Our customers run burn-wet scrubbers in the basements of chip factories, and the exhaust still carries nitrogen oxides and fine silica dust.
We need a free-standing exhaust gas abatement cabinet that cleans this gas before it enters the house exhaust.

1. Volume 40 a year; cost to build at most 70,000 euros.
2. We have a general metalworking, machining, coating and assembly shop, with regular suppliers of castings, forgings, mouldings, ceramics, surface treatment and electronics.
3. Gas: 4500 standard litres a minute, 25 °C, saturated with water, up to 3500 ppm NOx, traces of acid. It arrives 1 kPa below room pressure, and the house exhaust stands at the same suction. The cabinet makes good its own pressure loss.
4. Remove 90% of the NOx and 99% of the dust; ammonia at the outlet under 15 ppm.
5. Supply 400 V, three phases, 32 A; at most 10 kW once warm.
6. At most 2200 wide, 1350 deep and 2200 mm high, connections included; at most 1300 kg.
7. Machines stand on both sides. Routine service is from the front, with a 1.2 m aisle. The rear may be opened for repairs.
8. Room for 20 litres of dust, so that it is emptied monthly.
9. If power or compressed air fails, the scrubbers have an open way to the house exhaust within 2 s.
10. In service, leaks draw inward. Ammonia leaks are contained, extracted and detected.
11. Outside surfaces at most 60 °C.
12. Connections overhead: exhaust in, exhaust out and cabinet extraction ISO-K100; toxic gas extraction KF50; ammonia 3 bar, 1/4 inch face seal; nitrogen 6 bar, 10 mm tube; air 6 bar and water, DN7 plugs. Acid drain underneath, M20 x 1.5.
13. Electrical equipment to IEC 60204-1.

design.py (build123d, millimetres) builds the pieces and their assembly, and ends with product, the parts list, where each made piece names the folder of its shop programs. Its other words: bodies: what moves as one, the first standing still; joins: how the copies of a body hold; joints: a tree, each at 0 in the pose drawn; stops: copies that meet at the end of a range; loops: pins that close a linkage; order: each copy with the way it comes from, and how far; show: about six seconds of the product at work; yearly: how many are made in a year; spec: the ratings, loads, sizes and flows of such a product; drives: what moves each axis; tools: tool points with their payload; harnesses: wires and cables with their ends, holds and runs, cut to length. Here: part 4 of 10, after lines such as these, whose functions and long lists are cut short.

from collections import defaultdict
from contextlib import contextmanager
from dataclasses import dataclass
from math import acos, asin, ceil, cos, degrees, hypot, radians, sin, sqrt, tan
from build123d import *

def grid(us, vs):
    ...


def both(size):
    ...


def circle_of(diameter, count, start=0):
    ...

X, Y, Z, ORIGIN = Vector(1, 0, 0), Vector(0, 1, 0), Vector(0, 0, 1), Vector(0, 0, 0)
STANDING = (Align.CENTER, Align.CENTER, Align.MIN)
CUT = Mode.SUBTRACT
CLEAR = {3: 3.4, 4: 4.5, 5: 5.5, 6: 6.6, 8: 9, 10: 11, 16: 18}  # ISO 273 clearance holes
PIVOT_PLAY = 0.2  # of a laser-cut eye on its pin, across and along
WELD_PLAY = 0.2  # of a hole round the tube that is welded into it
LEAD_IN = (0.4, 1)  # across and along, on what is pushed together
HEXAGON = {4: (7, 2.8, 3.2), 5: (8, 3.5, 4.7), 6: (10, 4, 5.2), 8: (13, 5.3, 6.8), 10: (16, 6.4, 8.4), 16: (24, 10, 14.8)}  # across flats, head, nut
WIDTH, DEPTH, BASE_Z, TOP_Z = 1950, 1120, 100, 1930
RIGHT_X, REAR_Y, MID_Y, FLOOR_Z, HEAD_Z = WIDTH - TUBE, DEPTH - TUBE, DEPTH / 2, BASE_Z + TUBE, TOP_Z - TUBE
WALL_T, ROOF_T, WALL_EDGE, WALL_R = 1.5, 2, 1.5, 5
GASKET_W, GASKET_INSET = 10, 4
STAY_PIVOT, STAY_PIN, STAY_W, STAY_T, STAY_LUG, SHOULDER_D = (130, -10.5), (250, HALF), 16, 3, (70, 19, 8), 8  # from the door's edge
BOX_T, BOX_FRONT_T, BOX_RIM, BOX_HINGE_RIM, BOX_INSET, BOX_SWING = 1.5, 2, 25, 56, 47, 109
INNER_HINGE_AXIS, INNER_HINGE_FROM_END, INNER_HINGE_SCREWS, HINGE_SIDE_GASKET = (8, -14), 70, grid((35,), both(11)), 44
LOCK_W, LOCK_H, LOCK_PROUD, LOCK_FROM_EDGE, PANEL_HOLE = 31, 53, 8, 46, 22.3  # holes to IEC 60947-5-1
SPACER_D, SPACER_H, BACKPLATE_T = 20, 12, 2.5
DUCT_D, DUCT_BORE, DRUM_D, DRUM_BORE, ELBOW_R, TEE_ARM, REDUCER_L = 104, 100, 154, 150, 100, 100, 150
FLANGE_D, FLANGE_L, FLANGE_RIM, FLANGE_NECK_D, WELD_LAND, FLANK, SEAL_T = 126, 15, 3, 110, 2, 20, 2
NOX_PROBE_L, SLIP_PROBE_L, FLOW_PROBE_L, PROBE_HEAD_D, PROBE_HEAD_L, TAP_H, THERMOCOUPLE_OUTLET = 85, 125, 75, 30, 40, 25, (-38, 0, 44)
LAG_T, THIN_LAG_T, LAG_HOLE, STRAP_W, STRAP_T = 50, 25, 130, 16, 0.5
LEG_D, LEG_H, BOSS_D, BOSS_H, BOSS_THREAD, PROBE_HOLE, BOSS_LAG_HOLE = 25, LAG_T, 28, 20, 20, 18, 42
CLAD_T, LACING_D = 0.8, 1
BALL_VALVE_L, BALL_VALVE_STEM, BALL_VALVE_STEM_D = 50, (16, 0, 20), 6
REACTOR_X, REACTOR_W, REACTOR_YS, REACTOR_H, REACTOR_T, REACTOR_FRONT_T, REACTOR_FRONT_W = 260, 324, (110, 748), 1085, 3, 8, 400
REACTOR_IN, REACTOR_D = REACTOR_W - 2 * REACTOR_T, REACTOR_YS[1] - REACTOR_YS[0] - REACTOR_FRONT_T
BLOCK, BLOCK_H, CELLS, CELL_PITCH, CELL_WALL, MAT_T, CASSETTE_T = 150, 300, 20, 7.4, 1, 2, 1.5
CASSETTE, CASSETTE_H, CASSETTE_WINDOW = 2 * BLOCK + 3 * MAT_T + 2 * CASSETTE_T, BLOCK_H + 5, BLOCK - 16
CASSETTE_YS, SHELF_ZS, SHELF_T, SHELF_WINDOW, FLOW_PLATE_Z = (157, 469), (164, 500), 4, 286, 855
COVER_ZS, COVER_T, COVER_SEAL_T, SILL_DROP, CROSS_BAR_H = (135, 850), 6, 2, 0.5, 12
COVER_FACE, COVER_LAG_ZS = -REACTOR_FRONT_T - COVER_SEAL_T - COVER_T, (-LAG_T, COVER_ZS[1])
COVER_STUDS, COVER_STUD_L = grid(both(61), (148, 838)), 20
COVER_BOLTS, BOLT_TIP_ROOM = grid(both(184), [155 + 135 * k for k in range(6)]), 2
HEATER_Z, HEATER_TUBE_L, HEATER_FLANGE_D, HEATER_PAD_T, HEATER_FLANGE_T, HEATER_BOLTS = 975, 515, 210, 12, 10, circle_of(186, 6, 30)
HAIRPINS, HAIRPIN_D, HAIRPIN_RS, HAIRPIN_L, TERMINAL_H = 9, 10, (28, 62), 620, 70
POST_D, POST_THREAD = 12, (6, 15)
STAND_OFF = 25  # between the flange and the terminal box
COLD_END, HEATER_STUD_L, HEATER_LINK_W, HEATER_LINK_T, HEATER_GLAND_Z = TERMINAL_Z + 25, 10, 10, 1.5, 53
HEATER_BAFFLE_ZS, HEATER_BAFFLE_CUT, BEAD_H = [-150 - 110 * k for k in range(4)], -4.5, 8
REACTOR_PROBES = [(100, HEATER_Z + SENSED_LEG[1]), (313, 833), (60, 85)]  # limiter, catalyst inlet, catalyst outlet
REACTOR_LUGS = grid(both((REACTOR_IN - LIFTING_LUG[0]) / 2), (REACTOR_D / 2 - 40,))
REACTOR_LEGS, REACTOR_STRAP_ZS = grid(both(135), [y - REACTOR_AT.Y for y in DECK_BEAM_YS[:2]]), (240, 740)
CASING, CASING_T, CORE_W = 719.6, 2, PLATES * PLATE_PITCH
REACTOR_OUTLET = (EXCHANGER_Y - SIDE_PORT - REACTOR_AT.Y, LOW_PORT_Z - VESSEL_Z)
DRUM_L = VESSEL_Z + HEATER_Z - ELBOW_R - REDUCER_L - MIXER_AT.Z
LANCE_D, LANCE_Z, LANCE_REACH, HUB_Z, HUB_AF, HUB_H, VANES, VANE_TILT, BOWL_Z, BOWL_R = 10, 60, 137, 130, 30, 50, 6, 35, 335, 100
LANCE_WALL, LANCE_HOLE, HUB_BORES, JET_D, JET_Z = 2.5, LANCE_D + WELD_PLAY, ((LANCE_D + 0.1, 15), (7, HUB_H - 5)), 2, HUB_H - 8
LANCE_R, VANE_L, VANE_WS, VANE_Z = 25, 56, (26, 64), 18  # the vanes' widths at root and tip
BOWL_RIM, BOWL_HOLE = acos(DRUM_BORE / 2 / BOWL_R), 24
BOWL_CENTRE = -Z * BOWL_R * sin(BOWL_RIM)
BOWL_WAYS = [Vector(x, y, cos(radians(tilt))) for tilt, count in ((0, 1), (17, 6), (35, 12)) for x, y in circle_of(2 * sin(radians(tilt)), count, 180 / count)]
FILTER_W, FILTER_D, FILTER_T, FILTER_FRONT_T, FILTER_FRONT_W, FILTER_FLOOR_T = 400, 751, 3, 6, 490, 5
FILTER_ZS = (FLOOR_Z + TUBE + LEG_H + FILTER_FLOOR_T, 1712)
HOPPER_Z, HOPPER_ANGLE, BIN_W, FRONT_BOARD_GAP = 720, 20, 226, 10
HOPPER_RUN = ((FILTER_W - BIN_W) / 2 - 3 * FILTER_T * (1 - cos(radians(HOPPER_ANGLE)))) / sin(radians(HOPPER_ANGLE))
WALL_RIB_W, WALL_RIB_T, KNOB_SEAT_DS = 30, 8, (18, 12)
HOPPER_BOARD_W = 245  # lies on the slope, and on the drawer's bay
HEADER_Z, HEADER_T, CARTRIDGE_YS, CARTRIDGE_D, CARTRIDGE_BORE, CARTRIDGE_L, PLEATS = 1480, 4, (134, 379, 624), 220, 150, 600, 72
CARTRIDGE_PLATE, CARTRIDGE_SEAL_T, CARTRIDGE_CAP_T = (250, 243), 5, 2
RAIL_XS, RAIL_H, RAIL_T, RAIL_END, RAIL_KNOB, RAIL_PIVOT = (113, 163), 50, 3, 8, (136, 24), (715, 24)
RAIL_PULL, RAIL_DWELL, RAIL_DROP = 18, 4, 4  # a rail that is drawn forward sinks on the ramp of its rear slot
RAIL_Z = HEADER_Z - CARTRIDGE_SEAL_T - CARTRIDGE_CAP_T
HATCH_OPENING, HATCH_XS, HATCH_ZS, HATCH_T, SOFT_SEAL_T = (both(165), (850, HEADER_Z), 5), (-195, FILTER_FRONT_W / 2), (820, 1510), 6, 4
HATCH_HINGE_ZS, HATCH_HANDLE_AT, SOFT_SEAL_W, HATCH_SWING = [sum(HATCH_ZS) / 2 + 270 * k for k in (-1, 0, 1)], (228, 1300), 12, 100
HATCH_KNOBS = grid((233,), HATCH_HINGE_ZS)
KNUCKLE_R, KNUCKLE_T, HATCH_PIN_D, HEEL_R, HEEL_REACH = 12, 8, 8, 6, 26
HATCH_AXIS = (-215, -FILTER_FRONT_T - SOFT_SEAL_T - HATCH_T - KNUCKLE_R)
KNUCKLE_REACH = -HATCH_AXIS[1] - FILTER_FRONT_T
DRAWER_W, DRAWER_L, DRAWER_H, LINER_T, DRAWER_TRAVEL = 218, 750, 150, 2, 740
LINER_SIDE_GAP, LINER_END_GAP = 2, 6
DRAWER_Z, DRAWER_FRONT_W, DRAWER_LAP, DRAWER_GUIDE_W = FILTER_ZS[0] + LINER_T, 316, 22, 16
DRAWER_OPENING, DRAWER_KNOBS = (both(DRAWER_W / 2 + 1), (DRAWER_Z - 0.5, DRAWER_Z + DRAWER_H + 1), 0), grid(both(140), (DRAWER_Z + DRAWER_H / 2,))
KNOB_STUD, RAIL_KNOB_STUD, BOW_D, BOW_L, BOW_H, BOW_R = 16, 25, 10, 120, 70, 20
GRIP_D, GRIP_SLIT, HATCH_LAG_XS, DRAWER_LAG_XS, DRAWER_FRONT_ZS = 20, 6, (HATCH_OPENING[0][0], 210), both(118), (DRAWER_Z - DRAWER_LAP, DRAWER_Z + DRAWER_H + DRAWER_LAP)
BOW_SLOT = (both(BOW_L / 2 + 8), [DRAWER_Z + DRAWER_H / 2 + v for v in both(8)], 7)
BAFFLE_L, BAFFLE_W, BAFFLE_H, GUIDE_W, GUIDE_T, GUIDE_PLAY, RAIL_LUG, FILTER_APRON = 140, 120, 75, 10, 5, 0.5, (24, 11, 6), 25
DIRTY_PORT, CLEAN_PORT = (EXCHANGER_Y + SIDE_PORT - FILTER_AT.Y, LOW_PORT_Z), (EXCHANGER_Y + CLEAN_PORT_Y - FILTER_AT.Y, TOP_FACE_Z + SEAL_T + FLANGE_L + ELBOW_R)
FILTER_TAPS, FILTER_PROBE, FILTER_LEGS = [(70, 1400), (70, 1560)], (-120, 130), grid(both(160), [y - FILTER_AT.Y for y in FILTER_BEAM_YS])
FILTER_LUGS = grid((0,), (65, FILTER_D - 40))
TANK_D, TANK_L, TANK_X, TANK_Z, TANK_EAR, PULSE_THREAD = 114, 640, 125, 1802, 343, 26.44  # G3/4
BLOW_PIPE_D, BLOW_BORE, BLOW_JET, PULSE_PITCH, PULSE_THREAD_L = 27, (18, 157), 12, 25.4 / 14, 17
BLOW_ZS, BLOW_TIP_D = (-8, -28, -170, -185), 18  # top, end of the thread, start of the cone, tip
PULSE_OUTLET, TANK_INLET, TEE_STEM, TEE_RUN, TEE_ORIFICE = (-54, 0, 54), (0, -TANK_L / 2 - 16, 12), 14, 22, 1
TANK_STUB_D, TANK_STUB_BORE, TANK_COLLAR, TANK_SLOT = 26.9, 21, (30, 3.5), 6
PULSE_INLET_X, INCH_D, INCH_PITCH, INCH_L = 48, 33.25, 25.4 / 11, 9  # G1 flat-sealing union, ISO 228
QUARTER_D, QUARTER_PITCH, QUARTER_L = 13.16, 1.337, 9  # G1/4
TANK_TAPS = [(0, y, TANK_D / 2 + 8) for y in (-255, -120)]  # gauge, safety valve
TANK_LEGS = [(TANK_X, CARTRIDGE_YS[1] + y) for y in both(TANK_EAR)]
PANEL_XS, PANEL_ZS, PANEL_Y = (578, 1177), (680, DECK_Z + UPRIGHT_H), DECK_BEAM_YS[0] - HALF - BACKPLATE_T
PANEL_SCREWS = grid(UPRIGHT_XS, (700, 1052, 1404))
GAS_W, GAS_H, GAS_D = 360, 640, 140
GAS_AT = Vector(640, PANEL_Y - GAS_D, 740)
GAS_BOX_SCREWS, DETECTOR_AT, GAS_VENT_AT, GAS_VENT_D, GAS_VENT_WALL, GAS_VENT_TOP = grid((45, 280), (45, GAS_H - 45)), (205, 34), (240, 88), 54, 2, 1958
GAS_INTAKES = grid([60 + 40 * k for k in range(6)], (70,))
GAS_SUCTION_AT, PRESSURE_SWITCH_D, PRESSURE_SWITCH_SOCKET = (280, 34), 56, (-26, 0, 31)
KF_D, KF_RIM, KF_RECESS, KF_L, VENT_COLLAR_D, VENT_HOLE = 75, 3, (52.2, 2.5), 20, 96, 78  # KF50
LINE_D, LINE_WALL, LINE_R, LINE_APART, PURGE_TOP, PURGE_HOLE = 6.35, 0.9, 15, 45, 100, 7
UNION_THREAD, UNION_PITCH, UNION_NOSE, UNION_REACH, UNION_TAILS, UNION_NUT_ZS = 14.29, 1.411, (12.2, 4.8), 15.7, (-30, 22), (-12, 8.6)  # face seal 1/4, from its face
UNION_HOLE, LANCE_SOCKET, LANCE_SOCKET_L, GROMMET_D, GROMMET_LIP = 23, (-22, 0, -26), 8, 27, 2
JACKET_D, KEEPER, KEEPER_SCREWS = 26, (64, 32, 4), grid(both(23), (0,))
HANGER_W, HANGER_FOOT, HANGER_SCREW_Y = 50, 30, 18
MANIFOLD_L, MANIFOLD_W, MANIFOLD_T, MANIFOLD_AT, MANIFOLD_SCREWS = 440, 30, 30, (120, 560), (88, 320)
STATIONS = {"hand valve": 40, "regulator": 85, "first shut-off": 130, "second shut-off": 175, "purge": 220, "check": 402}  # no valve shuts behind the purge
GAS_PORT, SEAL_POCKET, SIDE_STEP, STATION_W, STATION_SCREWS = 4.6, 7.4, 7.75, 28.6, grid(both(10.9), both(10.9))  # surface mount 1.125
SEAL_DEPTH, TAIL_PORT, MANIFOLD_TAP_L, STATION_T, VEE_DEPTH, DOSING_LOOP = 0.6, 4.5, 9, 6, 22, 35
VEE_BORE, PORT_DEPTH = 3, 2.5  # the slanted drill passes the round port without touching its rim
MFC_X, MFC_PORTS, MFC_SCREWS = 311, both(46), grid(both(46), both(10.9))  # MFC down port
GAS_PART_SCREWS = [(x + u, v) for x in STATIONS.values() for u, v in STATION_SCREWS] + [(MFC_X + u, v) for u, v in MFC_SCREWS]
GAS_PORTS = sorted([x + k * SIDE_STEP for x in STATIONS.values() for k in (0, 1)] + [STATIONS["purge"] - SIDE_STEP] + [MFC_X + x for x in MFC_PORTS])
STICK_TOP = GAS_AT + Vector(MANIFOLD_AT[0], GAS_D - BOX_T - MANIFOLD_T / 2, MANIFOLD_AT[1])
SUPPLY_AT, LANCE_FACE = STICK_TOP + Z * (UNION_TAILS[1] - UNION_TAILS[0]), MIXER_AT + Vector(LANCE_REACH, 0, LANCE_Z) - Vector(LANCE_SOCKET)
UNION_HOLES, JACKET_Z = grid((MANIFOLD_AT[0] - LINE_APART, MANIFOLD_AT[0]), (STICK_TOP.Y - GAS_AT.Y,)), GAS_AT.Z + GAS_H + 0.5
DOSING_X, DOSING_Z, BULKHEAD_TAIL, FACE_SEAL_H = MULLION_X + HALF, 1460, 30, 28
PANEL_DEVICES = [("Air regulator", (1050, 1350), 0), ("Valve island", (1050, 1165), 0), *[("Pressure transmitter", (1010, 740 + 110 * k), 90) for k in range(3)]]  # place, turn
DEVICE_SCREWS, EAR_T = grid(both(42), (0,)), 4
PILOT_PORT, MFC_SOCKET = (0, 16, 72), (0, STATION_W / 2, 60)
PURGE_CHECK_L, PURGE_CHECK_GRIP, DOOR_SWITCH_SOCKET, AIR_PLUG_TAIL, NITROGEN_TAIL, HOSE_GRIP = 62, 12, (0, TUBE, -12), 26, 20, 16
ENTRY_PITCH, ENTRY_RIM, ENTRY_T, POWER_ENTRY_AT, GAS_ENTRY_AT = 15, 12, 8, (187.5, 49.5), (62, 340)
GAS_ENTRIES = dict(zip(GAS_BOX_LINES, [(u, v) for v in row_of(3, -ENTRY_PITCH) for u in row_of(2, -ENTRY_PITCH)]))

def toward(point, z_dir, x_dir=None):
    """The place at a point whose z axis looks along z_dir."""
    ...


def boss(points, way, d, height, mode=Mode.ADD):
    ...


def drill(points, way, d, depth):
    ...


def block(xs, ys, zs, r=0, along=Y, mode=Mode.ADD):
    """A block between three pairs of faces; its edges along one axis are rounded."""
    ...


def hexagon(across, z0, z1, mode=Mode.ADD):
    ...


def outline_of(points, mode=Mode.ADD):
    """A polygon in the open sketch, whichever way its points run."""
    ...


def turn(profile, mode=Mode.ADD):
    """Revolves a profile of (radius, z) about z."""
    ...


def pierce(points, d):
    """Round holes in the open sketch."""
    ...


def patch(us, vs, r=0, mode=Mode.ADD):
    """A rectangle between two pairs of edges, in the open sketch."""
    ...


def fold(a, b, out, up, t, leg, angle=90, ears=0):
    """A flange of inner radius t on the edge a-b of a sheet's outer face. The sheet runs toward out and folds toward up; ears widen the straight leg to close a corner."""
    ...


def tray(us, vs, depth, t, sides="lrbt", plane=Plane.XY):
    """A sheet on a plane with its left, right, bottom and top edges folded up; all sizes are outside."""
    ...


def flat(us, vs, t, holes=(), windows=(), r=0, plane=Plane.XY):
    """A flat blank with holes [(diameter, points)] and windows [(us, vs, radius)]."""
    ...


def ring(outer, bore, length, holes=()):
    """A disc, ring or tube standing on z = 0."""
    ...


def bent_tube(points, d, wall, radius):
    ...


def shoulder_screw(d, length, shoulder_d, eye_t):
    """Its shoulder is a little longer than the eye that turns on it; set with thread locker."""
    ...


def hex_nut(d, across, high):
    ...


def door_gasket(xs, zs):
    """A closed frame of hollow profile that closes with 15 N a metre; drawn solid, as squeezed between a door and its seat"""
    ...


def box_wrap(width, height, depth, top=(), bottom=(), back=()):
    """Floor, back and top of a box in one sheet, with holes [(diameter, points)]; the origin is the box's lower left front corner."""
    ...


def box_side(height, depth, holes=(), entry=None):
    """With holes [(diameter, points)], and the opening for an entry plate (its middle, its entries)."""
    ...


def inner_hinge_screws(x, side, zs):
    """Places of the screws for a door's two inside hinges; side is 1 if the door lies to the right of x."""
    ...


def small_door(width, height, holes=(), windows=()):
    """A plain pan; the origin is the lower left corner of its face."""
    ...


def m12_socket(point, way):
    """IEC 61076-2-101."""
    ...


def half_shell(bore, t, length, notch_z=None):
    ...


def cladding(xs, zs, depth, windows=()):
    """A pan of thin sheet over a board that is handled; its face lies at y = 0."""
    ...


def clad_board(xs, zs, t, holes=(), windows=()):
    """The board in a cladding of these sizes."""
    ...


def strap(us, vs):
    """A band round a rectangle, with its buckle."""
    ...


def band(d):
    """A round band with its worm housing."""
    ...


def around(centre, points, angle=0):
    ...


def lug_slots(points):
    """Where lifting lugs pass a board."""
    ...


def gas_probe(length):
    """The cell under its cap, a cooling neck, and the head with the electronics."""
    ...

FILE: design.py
def make_cassette_gasket():
    """Pressed by the cassette's weight, and by the gas, which flows downward; it slides in on its steel jacket."""
    return flat(both(CASSETTE / 2), both(CASSETTE / 2), SEAL_T, windows=[(both(SHELF_WINDOW / 2), both(SHELF_WINDOW / 2), 8)])


def make_heater_tube():
    """Leads the gas forward along the elements."""
    return ring(DRUM_D, DRUM_BORE, HEATER_TUBE_L)


def make_heater_pad():
    return ring(HEATER_FLANGE_D, DRUM_BORE, HEATER_PAD_T, [(8, HEATER_BOLTS)])


def make_heater_gasket():
    """As pressed, a fifth thinner than it comes."""
    return ring(HEATER_FLANGE_D, DRUM_BORE, SEAL_T, [(CLEAR[8], HEATER_BOLTS)])


def element_holes():
    return [(HAIRPIN_D + 0.1, circle_of(2 * r, HAIRPINS)) for r in HAIRPIN_RS]


def make_heater_flange():
    return ring(HEATER_FLANGE_D, 0, HEATER_FLANGE_T, [(CLEAR[8], HEATER_BOLTS), *element_holes()])


def make_terminal_floor():
    """The elements' cold ends carry it clear of the flange."""
    return ring(DRUM_D, 0, CASING_T, element_holes())

def make_heater_element():
    (inner, outer), seat = HAIRPIN_RS, COLD_END - HEXAGON[4][2]
    with BuildPart() as piece:
        with BuildSketch(Plane.XY.offset(-HAIRPIN_L)):
            with Locations((inner, 0)):
                Circle(HAIRPIN_D / 2)
        revolve(axis=Axis(((inner + outer) / 2, 0, -HAIRPIN_L), -Y), revolution_arc=180)
        boss([(r, 0, -HAIRPIN_L) for r in HAIRPIN_RS], Z, HAIRPIN_D, HAIRPIN_L + seat - BEAD_H)
        boss([(r, 0, seat - BEAD_H) for r in HAIRPIN_RS], Z, HAIRPIN_D - 1, BEAD_H)  # ceramic beads
        with BuildSketch(Plane.XY.offset(seat)):  # back nuts, fast on the studs
            with Locations(*grid(HAIRPIN_RS, (0,))):
                RegularPolygon(HEXAGON[4][0] / 2, 6, major_radius=False)
        extrude(amount=COLD_END - seat)
        boss([(r, 0, COLD_END) for r in HAIRPIN_RS], Z, 4, HEATER_STUD_L)
    return piece.part


def make_heater_baffle():
    """Half a disc; four of them, on alternate sides, carry the elements in their tube and lead the gas to and fro across them."""
    with BuildPart() as piece:
        add(ring(DRUM_BORE - 2, 0, CASING_T, [(d + WELD_PLAY, points) for d, points in element_holes()]))
        block((-DRUM_D, HEATER_BAFFLE_CUT), both(DRUM_D), (0, CASING_T), mode=CUT)
    return piece.part


def make_heater_quilt():
    """Covers the flange, and keeps its heat from the terminals; notched for the bolts."""
    return ring(HEATER_FLANGE_D - 2, 0, STAND_OFF - CASING_T, [(25, HEATER_BOLTS), *element_holes()])


def make_star_link():
    """Joins the inner ends of all hairpins."""
    circle = 2 * HAIRPIN_RS[0]
    return ring(circle + HEATER_LINK_W, circle - HEATER_LINK_W, HEATER_LINK_T, [(CLEAR[4], circle_of(circle, HAIRPINS))])


def make_phase_link():
    """Joins the outer ends of three hairpins."""
    studs = circle_of(2 * HAIRPIN_RS[1], HAIRPINS)
    with BuildPart() as piece:
        with BuildSketch():
            SlotArc(Edge.make_three_point_arc(studs[-1], studs[0], studs[1]), HEATER_LINK_W)
            pierce([studs[k] for k in (-1, 0, 1)], CLEAR[4])
        extrude(amount=HEATER_LINK_T)
    return piece.part


def make_terminal_drum():
    with BuildPart() as piece:
        add(ring(DRUM_D, DRUM_BORE, TERMINAL_H))
        drill([(0, 0, HEATER_GLAND_Z)], -X, BOSS_D, DRUM_D)
    return piece.part


def make_terminal_post():
    with BuildPart() as piece:
        Cylinder(POST_D / 2, TERMINAL_H, align=STANDING)
        drill([(0, 0, TERMINAL_H)], -Z, *POST_THREAD)
    return piece.part


def make_terminal_lid():
    return ring(DRUM_D, CLEAR[6], CASING_T)


def make_reactor_left_board():
    return flat((BOLT_TIP_ROOM, REACTOR_D + LAG_T), (0, REACTOR_H), LAG_T, plane=Plane.YZ)


def make_reactor_right_board():
    return flat((BOLT_TIP_ROOM, REACTOR_D + LAG_T), (0, REACTOR_H), LAG_T, [(LAG_HOLE, [REACTOR_OUTLET]), (BOSS_D + 6, REACTOR_PROBES)], plane=Plane.YZ)


def make_reactor_rear_board():
    return flat(both(REACTOR_W / 2), (0, REACTOR_H), -LAG_T, [(LAG_HOLE, [(0, HEATER_Z)])], plane=Plane.XZ)


def reactor_end_board(front, *holes, lugs=()):
    return flat(both(REACTOR_W / 2 + LAG_T), (front, REACTOR_D + LAG_T), LAG_T, holes, lug_slots(lugs))


def make_reactor_top_board():
    return reactor_end_board(-REACTOR_FRONT_T, lugs=REACTOR_LUGS)


def make_reactor_floor_board():
    return reactor_end_board(COVER_FACE, (LEG_D + 1, REACTOR_LEGS))


def make_reactor_front_board():
    """Lies on the cover alone, and comes off when the straps' buckles are opened."""
    lower, upper = COVER_STUDS[::2], COVER_STUDS[1::2]
    notches = [([x + u for u in both(9)], (z - 9, z + LAG_T), 8) for x, z in upper]
    return clad_board(both(REACTOR_W / 2 + LAG_T), COVER_LAG_ZS, LAG_T, [(16, COVER_BOLTS + lower)], notches)


def make_reactor_front_cladding():
    return cladding(both(REACTOR_W / 2 + LAG_T), COVER_LAG_ZS, LAG_T)


def make_heater_board():
    return flat(both(REACTOR_W / 2 + LAG_T), (COVER_ZS[1] + 1, REACTOR_H + LAG_T), LAG_T, [(HEATER_FLANGE_D + 1, [(0, HEATER_Z)])], plane=Plane.XZ)


def make_reactor_strap():
    return strap(both(REACTOR_W / 2 + LAG_T), (COVER_FACE - LAG_T - CLAD_T, REACTOR_D + LAG_T))


# ---- Mixer

def make_mixer_drum():
    with BuildPart() as piece:
        add(ring(DRUM_D, DRUM_BORE, DRUM_L))
        drill([(0, 0, LANCE_Z)], X, LANCE_HOLE, DRUM_D)
    return piece.part


def make_lance():
    return bent_tube([(LANCE_REACH, 0, 0), (0, 0, 0), (0, 0, HUB_Z - LANCE_Z + HUB_BORES[0][1])], LANCE_D, LANCE_WALL, LANCE_R)


def make_injector_hub():
    with BuildPart() as piece:
        hexagon(HUB_AF, 0, HUB_H)
        for d, depth in HUB_BORES:
            drill([ORIGIN], Z, d, depth)
        for x, y in circle_of(2, VANES, 30):
            drill([Z * JET_Z], (x, y, 0), JET_D, HUB_AF)
    return piece.part


def make_swirl_vane():
    root, tip = (width / 2 for width in VANE_WS)
    with BuildPart() as piece:
        with BuildSketch(Plane.XZ):
            outline_of([(0, -root), (VANE_L, -tip), (VANE_L, tip), (0, root)])
        extrude(amount=CASSETTE_T / 2, both=True)
    return piece.part


def make_mixer_bowl():
    with BuildPart() as piece:
        with BuildSketch(Plane.XZ):
            with Locations((0, BOWL_CENTRE.Z)):
                Circle(BOWL_R)
                Circle(BOWL_R - CASSETTE_T, mode=CUT)
                outline_of([(0, 0), (2 * BOWL_R * cos(BOWL_RIM), 2 * BOWL_R * sin(BOWL_RIM)), (0, 2 * BOWL_R)], Mode.INTERSECT)
        revolve(axis=Axis.Z)
        for way in BOWL_WAYS:
            drill([BOWL_CENTRE], way, BOWL_HOLE, BOWL_R + 1)
    return piece.part


def make_mixer_shell():
    return half_shell(DRUM_D, LAG_T, DRUM_L, LANCE_Z)


def make_mixer_shell_clip():
    return band(DRUM_D + 2 * LAG_T)


# ---- Filter

def filter_wall(side, d, holes):
    """A side wall, bent in to the hopper and down again to the drawer's bay."""
    t, slope = FILTER_T, radians(HOPPER_ANGLE)
    down, inward = Vector(-side * sin(slope), 0, -cos(slope)), Vector(-side * cos(slope), 0, sin(slope))
    first = Vector(side * FILTER_W / 2, 0, HOPPER_Z)
    second = first - X * side * 2 * t - inward * t + down * HOPPER_RUN
    with BuildPart() as piece:
        block((first.X, first.X - side * t), (0, FILTER_D), (HOPPER_Z, FILTER_ZS[1]))
        fold(first, first + Y * FILTER_D, -Z, -X * side, t, HOPPER_RUN, HOPPER_ANGLE)
        fold(second, second + Y * FILTER_D, down, -inward, t, second.Z - 2 * t * sin(slope) - FILTER_ZS[0], HOPPER_ANGLE)
        drill([(first.X, y, z) for y, z in holes], -X * side, d, t)
    return piece.part


def seal_frame(opening):
    """Sponge round an opening, as squeezed by a third."""
    us, vs = ((low - SOFT_SEAL_W, high + SOFT_SEAL_W) for low, high in opening[:2])
    return flat(us, vs, SOFT_SEAL_T, windows=[opening], r=5, plane=Plane.XZ)


def make_filter_left_wall():
    return filter_wall(-1, DUCT_BORE, [DIRTY_PORT, CLEAN_PORT])


def make_filter_right_wall():
    return filter_wall(1, PROBE_HOLE, FILTER_TAPS)


def make_wall_rib():
    """Halves the span of a side wall against the blower's suction."""
    return flat(both(WALL_RIB_W / 2), (0, HEADER_Z - HOPPER_Z), WALL_RIB_T, plane=Plane.XZ)


def make_filter_floor():
    return flat(both(FILTER_W / 2), (0, FILTER_D + FILTER_T), FILTER_FLOOR_T, [(CLEAR[8], FILTER_LEGS)])


def make_filter_rear_wall():
    return flat(both(FILTER_W / 2), FILTER_ZS, -FILTER_T, plane=Plane.XZ)


def make_filter_lid():
    return flat(both(FILTER_W / 2), (0, FILTER_D + FILTER_T), FILTER_T, [(BLOW_PIPE_D + 0.1, grid((0,), CARTRIDGE_YS)), (PROBE_HOLE, [FILTER_PROBE])])


def make_filter_front():
    return flat(both(FILTER_FRONT_W / 2), (FILTER_ZS[0] - FILTER_APRON, FILTER_ZS[1] + FILTER_T), FILTER_FRONT_T, [(KNOB_SEAT_DS[1] + WELD_PLAY, HATCH_KNOBS + DRAWER_KNOBS)], [HATCH_OPENING, DRAWER_OPENING], 5, Plane.XZ)


def make_knob_seat():
    """Tapped M8. A cover comes to rest on its collar, which sets the gasket's squeeze."""
    collar, spigot = (d / 2 for d in KNOB_SEAT_DS)
    with BuildPart() as piece:
        turn([(0, -FILTER_FRONT_T), (spigot, -FILTER_FRONT_T), (spigot, 0), (collar, 0), (collar, SOFT_SEAL_T), (0, SOFT_SEAL_T)])
        drill([Z * SOFT_SEAL_T], -Z, 8, SOFT_SEAL_T + FILTER_FRONT_T)
    return piece.part


def make_header_plate():
    return flat(both(FILTER_W / 2 - FILTER_T), (0, FILTER_D), HEADER_T, [(CARTRIDGE_BORE, grid((0,), CARTRIDGE_YS)), (CLEAR[8], grid(both(RAIL_KNOB[0]), RAIL_KNOB[1:]))])


def make_inlet_baffle():
    """Turns the dirty gas forward, under the cartridges."""
    with BuildPart() as piece:
        tray(both(BAFFLE_L / 2), both(BAFFLE_W / 2), BAFFLE_H, CASING_T, "bt")
    return piece.part


def clamp_rail(side):
    """With its knob loosened and drawn forward, it sinks along its whole length, and new gaskets pass under the header."""
    (pin, below), eye, heel = RAIL_PIVOT, SHOULDER_D + PIVOT_PLAY, side * (RAIL_XS[1] - 2 * RAIL_T)
    ramp, ends = [(pin, -below), (pin + RAIL_DWELL, -below), (pin + RAIL_PULL, RAIL_DROP - below)], (RAIL_END, FILTER_D - RAIL_END)
    with BuildPart() as piece:
        with BuildSketch():
            patch((side * RAIL_XS[0], heel), ends)
            with Locations((side * RAIL_KNOB[0], RAIL_KNOB[1] + RAIL_PULL / 2)):
                SlotCenterToCenter(RAIL_PULL, CLEAR[8], rotation=90, mode=CUT)
        extrude(amount=-RAIL_T)
        fold(*[(heel, y, 0) for y in ends], X * side, -Z, RAIL_T, RAIL_H - 2 * RAIL_T)
        with BuildSketch(Plane.YZ.offset(side * RAIL_XS[1])):
            for a, b in zip(ramp, ramp[1:]):
                SlotCenterPoint((Vector(a) + Vector(b)) / 2, b, eye)
        extrude(amount=RAIL_T, both=True, mode=CUT)
    return piece.part


def make_left_clamp_rail():
    return clamp_rail(-1)


def make_right_clamp_rail():
    return clamp_rail(1)


def make_cartridge_guide():
    return flat(both(GUIDE_W / 2), (2 * RAIL_KNOB[1], FILTER_D - 2 * RAIL_KNOB[1]), GUIDE_T)


def make_filter_leg():
    return ring(LEG_D, CLEAR[8], LEG_H)


def make_rail_lug():
    width, below, t = RAIL_LUG
    return flat(both(width / 2), (-below, HEADER_Z - RAIL_Z + RAIL_PIVOT[1]), t, [(6, [(0, 0)])])


def star_knob(stud):
    with BuildPart() as piece:
        with BuildSketch(Plane.XY.offset(20)):
            Circle(16)
            pierce(circle_of(38, 7), 11)
        extrude(amount=11)
        boss([ORIGIN], Z, 15, 20)
        boss([ORIGIN], -Z, 8, stud)
    return piece.part


def make_star_knob():
    return star_knob(KNOB_STUD)


def make_rail_knob():
    return star_knob(RAIL_KNOB_STUD)


def make_cartridge_pleats():
    with BuildPart() as piece:
        with BuildSketch():
            for d, mode in ((CARTRIDGE_D, Mode.ADD), (CARTRIDGE_D - 8, CUT)):
                outline_of([point for pair in zip(circle_of(d, PLEATS), circle_of(d - 60, PLEATS, 180 / PLEATS)) for point in pair], mode)
        extrude(amount=-CARTRIDGE_L)
    return piece.part


def make_cartridge_cage():
    """Top plate, slotted core and closed foot."""
    with BuildPart() as piece:
        boss([ORIGIN], -Z, CARTRIDGE_BORE + 1.6, CARTRIDGE_L)
        drill([ORIGIN], -Z, CARTRIDGE_BORE, CARTRIDGE_L)
        with Locations(*[Location((0, 0, -50 - 100 * k), (0, 0, 22.5 + 45 * j)) for k in range(6) for j in range(4)]):
            Box(CARTRIDGE_D, 46, 88, mode=CUT)
        boss([(0, 0, -CARTRIDGE_L)], -Z, CARTRIDGE_D, CARTRIDGE_CAP_T)
        add(flat(both(CARTRIDGE_PLATE[0] / 2), both(CARTRIDGE_PLATE[1] / 2), CARTRIDGE_CAP_T, [(CARTRIDGE_BORE, [(0, 0)])], r=6))
    return piece.part


def make_cartridge_gasket():
    """As squeezed by the clamp rails, from 7 mm."""
    with BuildPart() as piece:
        with Locations((0, 0, CARTRIDGE_CAP_T)):
            add(ring(CARTRIDGE_BORE + 40, CARTRIDGE_BORE + 16, CARTRIDGE_SEAL_T))
    return piece.part


def make_hatch():
    return flat(HATCH_XS, HATCH_ZS, HATCH_T, [(CLEAR[8], HATCH_KNOBS)], r=8, plane=Plane.XZ)


def make_hinge_lug():
    """Stands on the filter's front; tapped M6 for the hatch's pin."""
    with BuildPart() as piece:
        with BuildSketch():
            Circle(KNUCKLE_R)
            patch(both(KNUCKLE_R), (0, KNUCKLE_REACH))
            pierce([(0, 0)], 6)
        extrude(amount=-KNUCKLE_T)
    return piece.part


def make_hatch_strap():
    """Its heel meets the filter's front when the hatch is wide open."""
    heel_angle = 180 + HATCH_SWING - degrees(asin((KNUCKLE_REACH - HEEL_R) / HEEL_REACH))
    with BuildPart() as piece:
        with BuildSketch():
            Circle(KNUCKLE_R)
            patch((0, HATCH_OPENING[0][0] - HATCH_AXIS[0] - HATCH_T), (0, KNUCKLE_R))
            with PolarLocations(HEEL_REACH / 2, 1, heel_angle):
                SlotCenterToCenter(HEEL_REACH, 2 * HEEL_R)
            pierce([(0, 0)], HATCH_PIN_D + PIVOT_PLAY)
        extrude(amount=KNUCKLE_T)
    return piece.part


def make_hatch_pin():
    return shoulder_screw(6, KNUCKLE_T, HATCH_PIN_D, KNUCKLE_T)


def make_hatch_gasket():
    return seal_frame(HATCH_OPENING)


def make_bow_handle():
    left, right = both(BOW_L / 2)
    return bent_tube([(left, 0, 0), (left, 0, BOW_H), (right, 0, BOW_H), (right, 0, 0)], BOW_D, 0, BOW_R)


def make_bow_grip():
    """Keeps the hand off the hot handle; it is pushed on from the side."""
    with BuildPart() as piece:
        add(ring(GRIP_D, BOW_D, BOW_L - 2 * BOW_R))
        block((-GRIP_D, 0), both(GRIP_SLIT / 2), (0, BOW_L), mode=CUT)
    return piece.part


def make_dust_drawer():
    with BuildPart() as piece:
        tray(both(DRAWER_W / 2), (0, DRAWER_L), DRAWER_H, CASSETTE_T)
    return piece.part


def make_drawer_front():
    return flat(both(DRAWER_FRONT_W / 2), DRAWER_FRONT_ZS, HATCH_T, [(CLEAR[8], DRAWER_KNOBS)], r=8, plane=Plane.XZ)


def make_drawer_gasket():
    return seal_frame(DRAWER_OPENING)


def make_drawer_liner():
    """Lies in the drawer's bay with room to grow when the filter is hot."""
    return flat(both(BIN_W / 2 - FILTER_T - LINER_SIDE_GAP), (LINER_END_GAP, FILTER_D - LINER_END_GAP), LINER_T)


def make_drawer_guide():
    """Keeps the drawer from tipping, and the dust off its rim."""
    return flat(both(DRAWER_GUIDE_W / 2), (0, FILTER_D), FILTER_T)


def make_blow_pipe():
    """G3/4 at the top, a jet at the bottom; the origin lies on the valve's axis."""
    (top, neck, cone, tip), bore, jet = BLOW_ZS, BLOW_BORE[0] / 2, BLOW_JET / 2
    floor = top - BLOW_BORE[1]
    with BuildPart() as piece:
        turn([(0, top), (PULSE_THREAD / 2, top), (PULSE_THREAD / 2, neck), (BLOW_PIPE_D / 2, neck - LEAD_IN[1]), (BLOW_PIPE_D / 2, cone), (BLOW_TIP_D / 2, tip), (0, tip)])
        turn([(0, top), (bore, top), (bore, floor), (jet, floor - (bore - jet) * tan(radians(20))), (jet, tip), (0, tip)], CUT)
    return piece.part


def make_pulse_valve():
    with BuildPart() as piece:
        turn([(0, -24), (20, -24), (27, -14), (27, 19), (38, 19), (38, 29), (24, 35), (0, 35)])
        boss([ORIGIN], X, INCH_D, PULSE_INLET_X)
        block(both(15), both(18), (35, 72), 4, Z)
        block((-42, -15), both(14), (40, 68), 3, X)
        boss([PULSE_OUTLET], X, 14, 12)
        drill([(0, 0, -24)], Z, PULSE_THREAD, PULSE_THREAD_L)
        drill([X * PULSE_INLET_X], -X, TANK_STUB_BORE, 20)
    return piece.part


def make_pulse_tank():
    """Its unions are drawn up before its slotted foot is bolted down."""
    reach, ear = TANK_X - PULSE_INLET_X - SEAL_T, FILTER_ZS[1] + FILTER_T + LEG_H - TANK_Z
    faces = [(-reach, y - CARTRIDGE_YS[1], 0) for y in CARTRIDGE_YS]
    with BuildPart() as piece:
        boss([(0, -TANK_L / 2, 0)], Y, TANK_D, TANK_L)
        fillet(piece.edges().filter_by(GeomType.CIRCLE), 14)
        boss(faces, X, TANK_STUB_D, reach)
        boss(faces, X, *TANK_COLLAR)
        boss([TANK_INLET], Y, 20, 16)
        boss(TANK_TAPS, -Z, 20, 16)
        block(both(16), both(TANK_EAR + 14), (ear, ear + EAR_T))
        drill([(0, 8 - TANK_L / 2, 0)], Y, TANK_D - 6, TANK_L - 16)
        drill(faces, X, TANK_STUB_BORE, reach)
        drill([TANK_INLET], Y, QUARTER_D, 30)
        drill(TANK_TAPS, -Z, QUARTER_D, 30)
        with BuildSketch(Plane.XY.offset(ear)):
            with Locations(*grid((0,), both(TANK_EAR))):
                SlotCenterToCenter(TANK_SLOT, CLEAR[8])
        extrude(amount=EAR_T, mode=CUT)
    return piece.part


def make_tank_union_nut():
    """Captive behind the collar of a stub, where it takes the thrust of 6 bar, 420 N; the origin lies on the valve's face."""
    seat = SEAL_T + TANK_COLLAR[1]
    with BuildPart() as piece:
        hexagon(38, -INCH_L, seat + TANK_COLLAR[1])
        drill([Z * seat], -Z, INCH_D, seat + INCH_L)
        drill([Z * seat], Z, TANK_STUB_D + 0.6, TANK_COLLAR[1])
    return piece.part


def make_tank_union_gasket():
    """As pressed, a fifth thinner than it comes."""
    return ring(TANK_COLLAR[0], TANK_STUB_BORE, SEAL_T)


def make_nitrogen_tee():
    """G1/4 on one side, a hose of 6 on the other; the orifice in its stem lets 62 slm into the tank at most."""
    with BuildPart() as piece:
        boss([-Z * QUARTER_L], Z, QUARTER_D, QUARTER_L + TEE_STEM)
        hexagon(17, 0, 4)
        boss([(-TEE_RUN, 0, TEE_STEM)], X, 17, 2 * TEE_RUN)
        drill([-Z * QUARTER_L], Z, 8, QUARTER_L + TEE_STEM / 2)
        drill([ORIGIN], Z, TEE_ORIFICE, TEE_STEM)
        drill([(TEE_RUN, 0, TEE_STEM)], -X, QUARTER_D, QUARTER_L + 2)
        drill([(TEE_RUN, 0, TEE_STEM)], -X, 6, 2 * TEE_RUN)
    return piece.part


def make_nitrogen_valve():
    """G1/4 at z = 0, a push-in socket of 10 at the other end; its stem looks along x. Shut, it lets the tank down."""
    with BuildPart() as piece:
        boss([ORIGIN], -Z, QUARTER_D, QUARTER_L)
        hexagon(24, 0, BALL_VALVE_L - HOSE_GRIP)
        boss([ORIGIN], Z, 17, BALL_VALVE_L)
        boss([BALL_VALVE_STEM], -X, 14, BALL_VALVE_STEM[0])
        drill([BALL_VALVE_STEM], -X, BALL_VALVE_STEM_D + 0.1, 8)
        drill([-Z * QUARTER_L], Z, 8, QUARTER_L + 12)
        drill([Z * BALL_VALVE_L], -Z, 10, HOSE_GRIP)
    return piece.part


def make_nitrogen_valve_lever():
    """Along the valve when it is open; the eye takes a padlock."""
    with BuildPart() as piece:
        with BuildSketch(Plane(BALL_VALVE_STEM, Z, X)):
            patch((-7, 36), both(7), 5)
            pierce([(28, 0)], 7)
        extrude(amount=5)
        boss([BALL_VALVE_STEM], -X, BALL_VALVE_STEM_D, 8)
    return piece.part


def make_tank_gauge():
    """Its dial faces -y."""
    with BuildPart() as piece:
        boss([-Z * QUARTER_L], Z, QUARTER_D, QUARTER_L)
        hexagon(17, 0, 16)
        boss([(0, -14, 32)], Y, 40, 26)
        drill([(0, -14, 32)], Y, 36, 2)
        drill([-Z * QUARTER_L], Z, 3, 20)
    return piece.part


def make_safety_valve():
    with BuildPart() as piece:
        turn([(0, -QUARTER_L), (QUARTER_D / 2, -QUARTER_L), (QUARTER_D / 2, 0), (8, 0), (8, 36), (3, 38), (3, 41), (7, 41), (7, 47), (0, 47)])
        hexagon(17, 0, 8)
        drill([-Z * QUARTER_L], Z, 7, 16)
        drill([(-8, 0, 15)], X, 6, 16)
    return piece.part


def make_filter_left_board():
    return flat((0, FILTER_D + FILTER_T), (HOPPER_Z, FILTER_ZS[1] + FILTER_T), THIN_LAG_T, [(LAG_HOLE, [DIRTY_PORT, CLEAN_PORT])], plane=Plane.YZ)


def make_filter_right_board():
    return flat((0, FILTER_D + FILTER_T), (HOPPER_Z, FILTER_ZS[1] + FILTER_T), THIN_LAG_T, [(BOSS_LAG_HOLE, FILTER_TAPS)], plane=Plane.YZ)


def make_filter_rear_board():
    return flat(both(FILTER_W / 2 + THIN_LAG_T), (FILTER_ZS[0], FILTER_ZS[1] + FILTER_T), -THIN_LAG_T, plane=Plane.XZ)


def make_filter_top_board():
    return flat(both(FILTER_W / 2 + THIN_LAG_T), (0, FILTER_D + FILTER_T + THIN_LAG_T), THIN_LAG_T, [(BOSS_LAG_HOLE, [*grid((0,), CARTRIDGE_YS), FILTER_PROBE, *TANK_LEGS])], lug_slots(FILTER_LUGS))


def make_hopper_board():
    return flat((0, HOPPER_BOARD_W), both(FILTER_D / 2 - FILTER_T), THIN_LAG_T)


def filter_front_board(low, high):
    return flat(both(FILTER_W / 2 + THIN_LAG_T), (low + FRONT_BOARD_GAP, high), THIN_LAG_T, plane=Plane.XZ)


def make_lower_front_board():
    return filter_front_board(DRAWER_Z + DRAWER_H + DRAWER_LAP, HATCH_ZS[0] - FRONT_BOARD_GAP)


def make_upper_front_board():
    return filter_front_board(HATCH_ZS[1], FILTER_ZS[1] + FILTER_T)


def make_hatch_board():
    return clad_board(HATCH_LAG_XS, HATCH_ZS, THIN_LAG_T)


def make_hatch_cladding():
    return cladding(HATCH_LAG_XS, HATCH_ZS, THIN_LAG_T)


def make_drawer_board():
    return clad_board(DRAWER_LAG_XS, DRAWER_FRONT_ZS, THIN_LAG_T, windows=[BOW_SLOT])


def make_drawer_cladding():
    return cladding(DRAWER_LAG_XS, DRAWER_FRONT_ZS, THIN_LAG_T, [BOW_SLOT])


# ---- Ammonia dosing; the manifold's parts lie on z = 0 with the flow along x

def make_gas_panel():
    corner = (GAS_AT.X, GAS_AT.Z)
    threads = around(corner, GAS_BOX_SCREWS) + [p for _, at, angle in PANEL_DEVICES for p in around(at, DEVICE_SCREWS, angle)]
    through = around(corner, [(MANIFOLD_AT[0], MANIFOLD_AT[1] - x) for x in MANIFOLD_SCREWS])
    return flat(PANEL_XS, PANEL_ZS, -BACKPLATE_T, [(CLEAR[6], PANEL_SCREWS), (5, threads), (CLEAR[5], through)], r=5, plane=Plane.XZ.shift_origin((-PANEL_XS[0], 0, -PANEL_ZS[0])))


def gas_box_wrap(*holes):
    top = [(PURGE_HOLE, [(MANIFOLD_AT[0] + LINE_APART, STICK_TOP.Y - GAS_AT.Y)]), (GAS_VENT_D - 2 * GAS_VENT_WALL, [GAS_VENT_AT]), (BOSS_THREAD + 0.5, [GAS_SUCTION_AT, DETECTOR_AT]), *holes]
    screws = GAS_BOX_SCREWS + [(MANIFOLD_AT[0], MANIFOLD_AT[1] - x) for x in MANIFOLD_SCREWS]
    return box_wrap(GAS_W - BOX_INSET, GAS_H, GAS_D, top, [(10, GAS_INTAKES)], [(CLEAR[5], screws)])


def make_gas_box_wrap():
    return gas_box_wrap((UNION_HOLE, UNION_HOLES))


def make_gas_box_side():
    return box_side(GAS_H, GAS_D)


def make_gas_box_entry_side():
    return box_side(GAS_H, GAS_D, entry=(GAS_ENTRY_AT, GAS_ENTRIES))


def make_gas_box_front():
    window = ((BOX_RIM, GAS_W - BOX_HINGE_RIM), (BOX_RIM, GAS_H - BOX_RIM), 5)
    return flat((0, GAS_W), (0, GAS_H), -BOX_FRONT_T, [(CLEAR[5], inner_hinge_screws(GAS_W, -1, (0, GAS_H)))], [window], plane=Plane.XZ)


def make_gas_box_door():
    return small_door(GAS_W, GAS_H, [(PANEL_HOLE, [(LOCK_FROM_EDGE, GAS_H / 2)])])


def make_gas_door_gasket():
    return door_gasket((GASKET_INSET, GAS_W - HINGE_SIDE_GASKET), (GASKET_INSET, GAS_H - GASKET_INSET))

def manifold_bores():
    """Point, way, diameter and depth of each. Pairs of slanted bores lead from the upright port of each station to that of the next."""
    purge, axis = STATIONS["purge"], -MANIFOLD_T / 2
    first, *chain, last = [x for x in GAS_PORTS if x != purge]
    slants = [(x, Vector((a + b) / 2 - x, 0, -VEE_DEPTH)) for a, b in zip(chain[::2], chain[1::2]) for x in (a, b)]
    return [
        *(((x, 0, 0), -Z, GAS_PORT, PORT_DEPTH) for x in chain),
        *((Vector(x, 0, -SEAL_DEPTH) - way.normalized() * 2.5, way.normalized(), VEE_BORE, way.length + 3.5) for x, way in slants),
        *(((x, 0, 0), -Z, GAS_PORT, 3 - axis) for x in (first, purge, last)),
        ((0, 0, axis), X, TAIL_PORT, first),
        ((MANIFOLD_L, 0, axis), -X, TAIL_PORT, MANIFOLD_L - last),
        ((purge, MANIFOLD_W / 2, axis), -Y, TAIL_PORT, MANIFOLD_W / 2),
    ]


def make_gas_manifold():
    with BuildPart() as piece:
        block((0, MANIFOLD_L), both(MANIFOLD_W / 2), (-MANIFOLD_T, 0))
        drill(grid(GAS_PORTS, (0,)), -Z, SEAL_POCKET, SEAL_DEPTH)
        for point, way, d, depth in manifold_bores():
            with BuildPart(mode=Mode.PRIVATE) as bore:
                turn([(0, 0), (d / 2, 0), (d / 2, depth), (0, depth + 0.3 * d)])
            add(toward(point, way) * bore.part, mode=CUT)
        drill(GAS_PART_SCREWS, -Z, 4, MANIFOLD_TAP_L)
        drill([(x, 0, -MANIFOLD_T) for x in MANIFOLD_SCREWS], Z, 5, MANIFOLD_TAP_L)
    return piece.part


def make_c_seal():
    return ring(SEAL_POCKET - 0.2, 5.6, 2 * SEAL_DEPTH)


def gas_part(profile, ports=(0, SIDE_STEP), stem=0):
    with BuildPart() as piece:
        block(both(STATION_W / 2), both(STATION_W / 2), (0, STATION_T), 2, Z)
        turn([(0, STATION_T), (profile[0][0], STATION_T), *profile, (0, profile[-1][1])])
        drill(STATION_SCREWS, Z, CLEAR[4], STATION_T)
        drill(grid(ports, (0,)), Z, SEAL_POCKET, SEAL_DEPTH)
        drill(grid(ports, (0,)), Z, GAS_PORT, 9)
        drill([(0, 0, 8)], Z, 19, 2)
        if stem:
            drill([(0, 0, profile[-1][1])], -Z, stem, 15)
    return piece.part


def make_hand_valve():
    return gas_part([(11, 30), (8, 33), (8, 48)], stem=6.1)


def make_hand_valve_lever():
    with BuildPart() as piece:
        boss([(0, 0, 33)], Z, 6, 15)
        block((-26, 10), both(6), (48, 60), 5, Z)
    return piece.part


def make_gas_regulator():
    return gas_part([(11.5, 52), (7, 58), (7, 68), (11.5, 68), (11.5, 86)])


def pilot_valve(ports):
    """A diaphragm valve with its air cylinder, and an elbow for the pilot hose."""
    body = gas_part([(11, 24), (8, 26), (8, 32), (11.5, 32), (11.5, 66), (5, 66), (5, 78)], ports)
    with BuildPart() as piece:
        add(body)
        boss([PILOT_PORT], -Y, 8, PILOT_PORT[1])
        drill([PILOT_PORT], -Y, 4, 10)
    return piece.part


def make_shut_off_valve():
    return pilot_valve((0, SIDE_STEP))


def make_purge_valve():
    return pilot_valve((-SIDE_STEP, 0, SIDE_STEP))


def make_check_valve():
    return gas_part([(11, 34), (8, 38)])


def make_flow_controller():
    with BuildPart() as piece:
        block(both(52.5), both(STATION_W / 2), (0, STATION_T))
        block(both(52.5), both(6), (6, 20))
        block(both(40), both(STATION_W / 2), (6, 110), 2, Z)
        m12_socket(MFC_SOCKET, Y)
        drill(MFC_SCREWS, Z, CLEAR[4], STATION_T)
        drill(grid(MFC_PORTS, (0,)), Z, SEAL_POCKET, SEAL_DEPTH)
        drill(grid(MFC_PORTS, (0,)), Z, GAS_PORT, 16)
        drill([(MFC_PORTS[0], 0, 12.7)], X, 4, MFC_PORTS[1] - MFC_PORTS[0])
    return piece.part


def make_dosing_tail():
    return bent_tube([(0, 0, 0), (DOSING_LOOP, 0, 0), (DOSING_LOOP, -LINE_APART, 0), (-MANIFOLD_L, -LINE_APART, 0)], LINE_D, LINE_WALL, LINE_R)


def make_purge_tail():
    reach = LINE_APART - MANIFOLD_W / 2
    return bent_tube([(0, 0, 0), (0, reach, 0), (-STATIONS["purge"] - PURGE_TOP, reach, 0)], LINE_D, LINE_WALL, LINE_R)


def make_purge_check_valve():
    """Keeps ammonia out of the nitrogen hose; its ferrules bite on the tube, which ends at z = 0."""
    top = PURGE_CHECK_L - PURGE_CHECK_GRIP
    with BuildPart() as piece:
        boss([(0, 0, -PURGE_CHECK_GRIP)], Z, 11, PURGE_CHECK_L)
        hexagon(14, -PURGE_CHECK_GRIP, 0)
        hexagon(16, 6, top - 14)
        drill([ORIGIN], -Z, LINE_D, PURGE_CHECK_GRIP)
        drill([ORIGIN], Z, GAS_PORT, top)
        drill([(0, 0, top)], -Z, 6, 12)
    return piece.part


def make_supply_line():
    return ring(LINE_D, LINE_D - 2 * LINE_WALL, TOP_Z - BULKHEAD_TAIL - SUPPLY_AT.Z)


def make_dosing_line():
    start, end = SUPPLY_AT - X * LINE_APART, LANCE_FACE + Z * UNION_TAILS[1]
    way = [start, (start.X, start.Y, DOSING_Z), (DOSING_X, start.Y, DOSING_Z), (DOSING_X, end.Y, DOSING_Z), (end.X, end.Y, DOSING_Z), end]
    return bent_tube([Vector(point) - start for point in way], LINE_D, LINE_WALL, LINE_R)


def union_nose():
    """The male end of a face seal 1/4, with its face at z = 0."""
    boss([ORIGIN], -Z, *UNION_NOSE)
    boss([-Z * UNION_NOSE[1]], -Z, UNION_THREAD, UNION_REACH - UNION_NOSE[1])


def make_union_body():
    with BuildPart() as piece:
        union_nose()
        hexagon(16, -UNION_REACH - 6, -UNION_REACH)
        boss([ORIGIN], -Z, LINE_D, -UNION_TAILS[0])
        drill([ORIGIN], -Z, GAS_PORT, -UNION_TAILS[0])
    return piece.part


def make_union_nut():
    """With the gland on which it turns, and the gasket; drawn as one"""
    with BuildPart() as piece:
        hexagon(19, *UNION_NUT_ZS)
        boss([ORIGIN], Z, LINE_D, UNION_TAILS[1])
        drill([ORIGIN], -Z, UNION_THREAD, -UNION_NUT_ZS[0])
        drill([ORIGIN], Z, GAS_PORT, UNION_TAILS[1])
    return piece.part


def make_lance_elbow():
    x, _, z = LANCE_SOCKET
    with BuildPart() as piece:
        union_nose()
        block(both(9), both(9), (z - 10, -UNION_REACH), 3, Z)
        boss([Z * z], -X, 15, LANCE_SOCKET_L - x)
        drill([LANCE_SOCKET], -X, LANCE_D + WELD_PLAY / 2, LANCE_SOCKET_L)
        drill([LANCE_SOCKET], X, LANCE_D - 2 * LANCE_WALL, 3 - x)
        drill([ORIGIN], -Z, GAS_PORT, -z)
    return piece.part


def make_supply_jacket():
    """A second wall round the supply line, open only into the gas box, whose suction draws air in at its foot."""
    return ring(JACKET_D, UNION_HOLE, TOP_Z - KEEPER[2] - JACKET_Z)


def make_inlet_keeper():
    """Holds the inlet's hexagon while its face seal is made up."""
    length, width, t = KEEPER
    with BuildPart() as piece:
        add(flat(both(length / 2), both(width / 2), t, [(5, KEEPER_SCREWS)], r=3))
        hexagon(19 + PIVOT_PLAY, 0, t, CUT)
    return piece.part


def make_line_grommet():
    with BuildPart() as piece:
        boss([-Z * GROMMET_LIP, Z * BOX_T], Z, GROMMET_D, GROMMET_LIP)
        boss([ORIGIN], Z, UNION_HOLE, BOX_T)
        drill([-Z * GROMMET_LIP], Z, LINE_D, BOX_T + 2 * GROMMET_LIP)
    return piece.part


def make_line_hanger():
    """Hangs from the roof rail, and is hooked over the dosing line from the side; the origin lies on the line."""
    top = HEAD_Z - DOSING_Z
    with BuildPart() as piece:
        tray((-HANGER_W / 2, top), both(HANGER_W / 2), HANGER_FOOT, BOX_T, "r", Plane.ZX)
        drill([ORIGIN], Y, UNION_HOLE, BOX_T)
        block((0, HANGER_W), (0, BOX_T), both(4), mode=CUT)
        drill([(0, HANGER_SCREW_Y, top)], -Z, CLEAR[5], BOX_T)
    return piece.part


def make_ammonia_inlet():
    with BuildPart() as piece:
        turn([(0, -BULKHEAD_TAIL), (LINE_D / 2, -BULKHEAD_TAIL), (LINE_D / 2, 0), (7.145, 0), (7.145, 23.2), (6.1, 23.2), (6.1, 27.6), (0, 27.6)])
        hexagon(19, -7, 0)
        with Locations((0, 0, FACE_SEAL_H - 0.8)):
            Torus(3.925, 0.8)
        drill([(0, 0, -BULKHEAD_TAIL)], Z, GAS_PORT, 60)
    return piece.part


def make_bulkhead_nut():
    return hex_nut(UNION_THREAD, 19, 4)


def make_gas_vent_tube():
    return ring(GAS_VENT_D, GAS_VENT_D - 2 * GAS_VENT_WALL, GAS_VENT_TOP - KF_L - GAS_AT.Z - GAS_H)


def make_gas_vent_flange():
    """KF50 (ISO 2861); its face is at z = 0."""
    rim, tube, bore, recess, floor = KF_D / 2, GAS_VENT_D / 2, GAS_VENT_D / 2 - GAS_VENT_WALL, KF_RECESS[0] / 2, -KF_RECESS[1]
    with BuildPart() as piece:
        turn([(bore, -KF_L), (tube, -KF_L), (tube, -KF_RIM - (rim - tube) * tan(radians(15))), (rim, -KF_RIM), (rim, 0), (recess, 0), (recess, floor), (bore, floor)])
    return piece.part


def make_gas_vent_collar():
    return ring(VENT_COLLAR_D, GAS_VENT_D + WELD_PLAY, ROOF_T)


# ---- Air, nitrogen and instruments

def eared(width, height, depth):
    """A case on a panel at z = 0, with two ears."""
    block(both(50), both(9), (0, EAR_T), 4, Z)
    block(both(width / 2), both(height / 2), (0, depth), 4, Z)
    drill(DEVICE_SCREWS, Z, CLEAR[5], EAR_T)


def make_ammonia_detector():
    return gas_probe(NOX_PROBE_L)
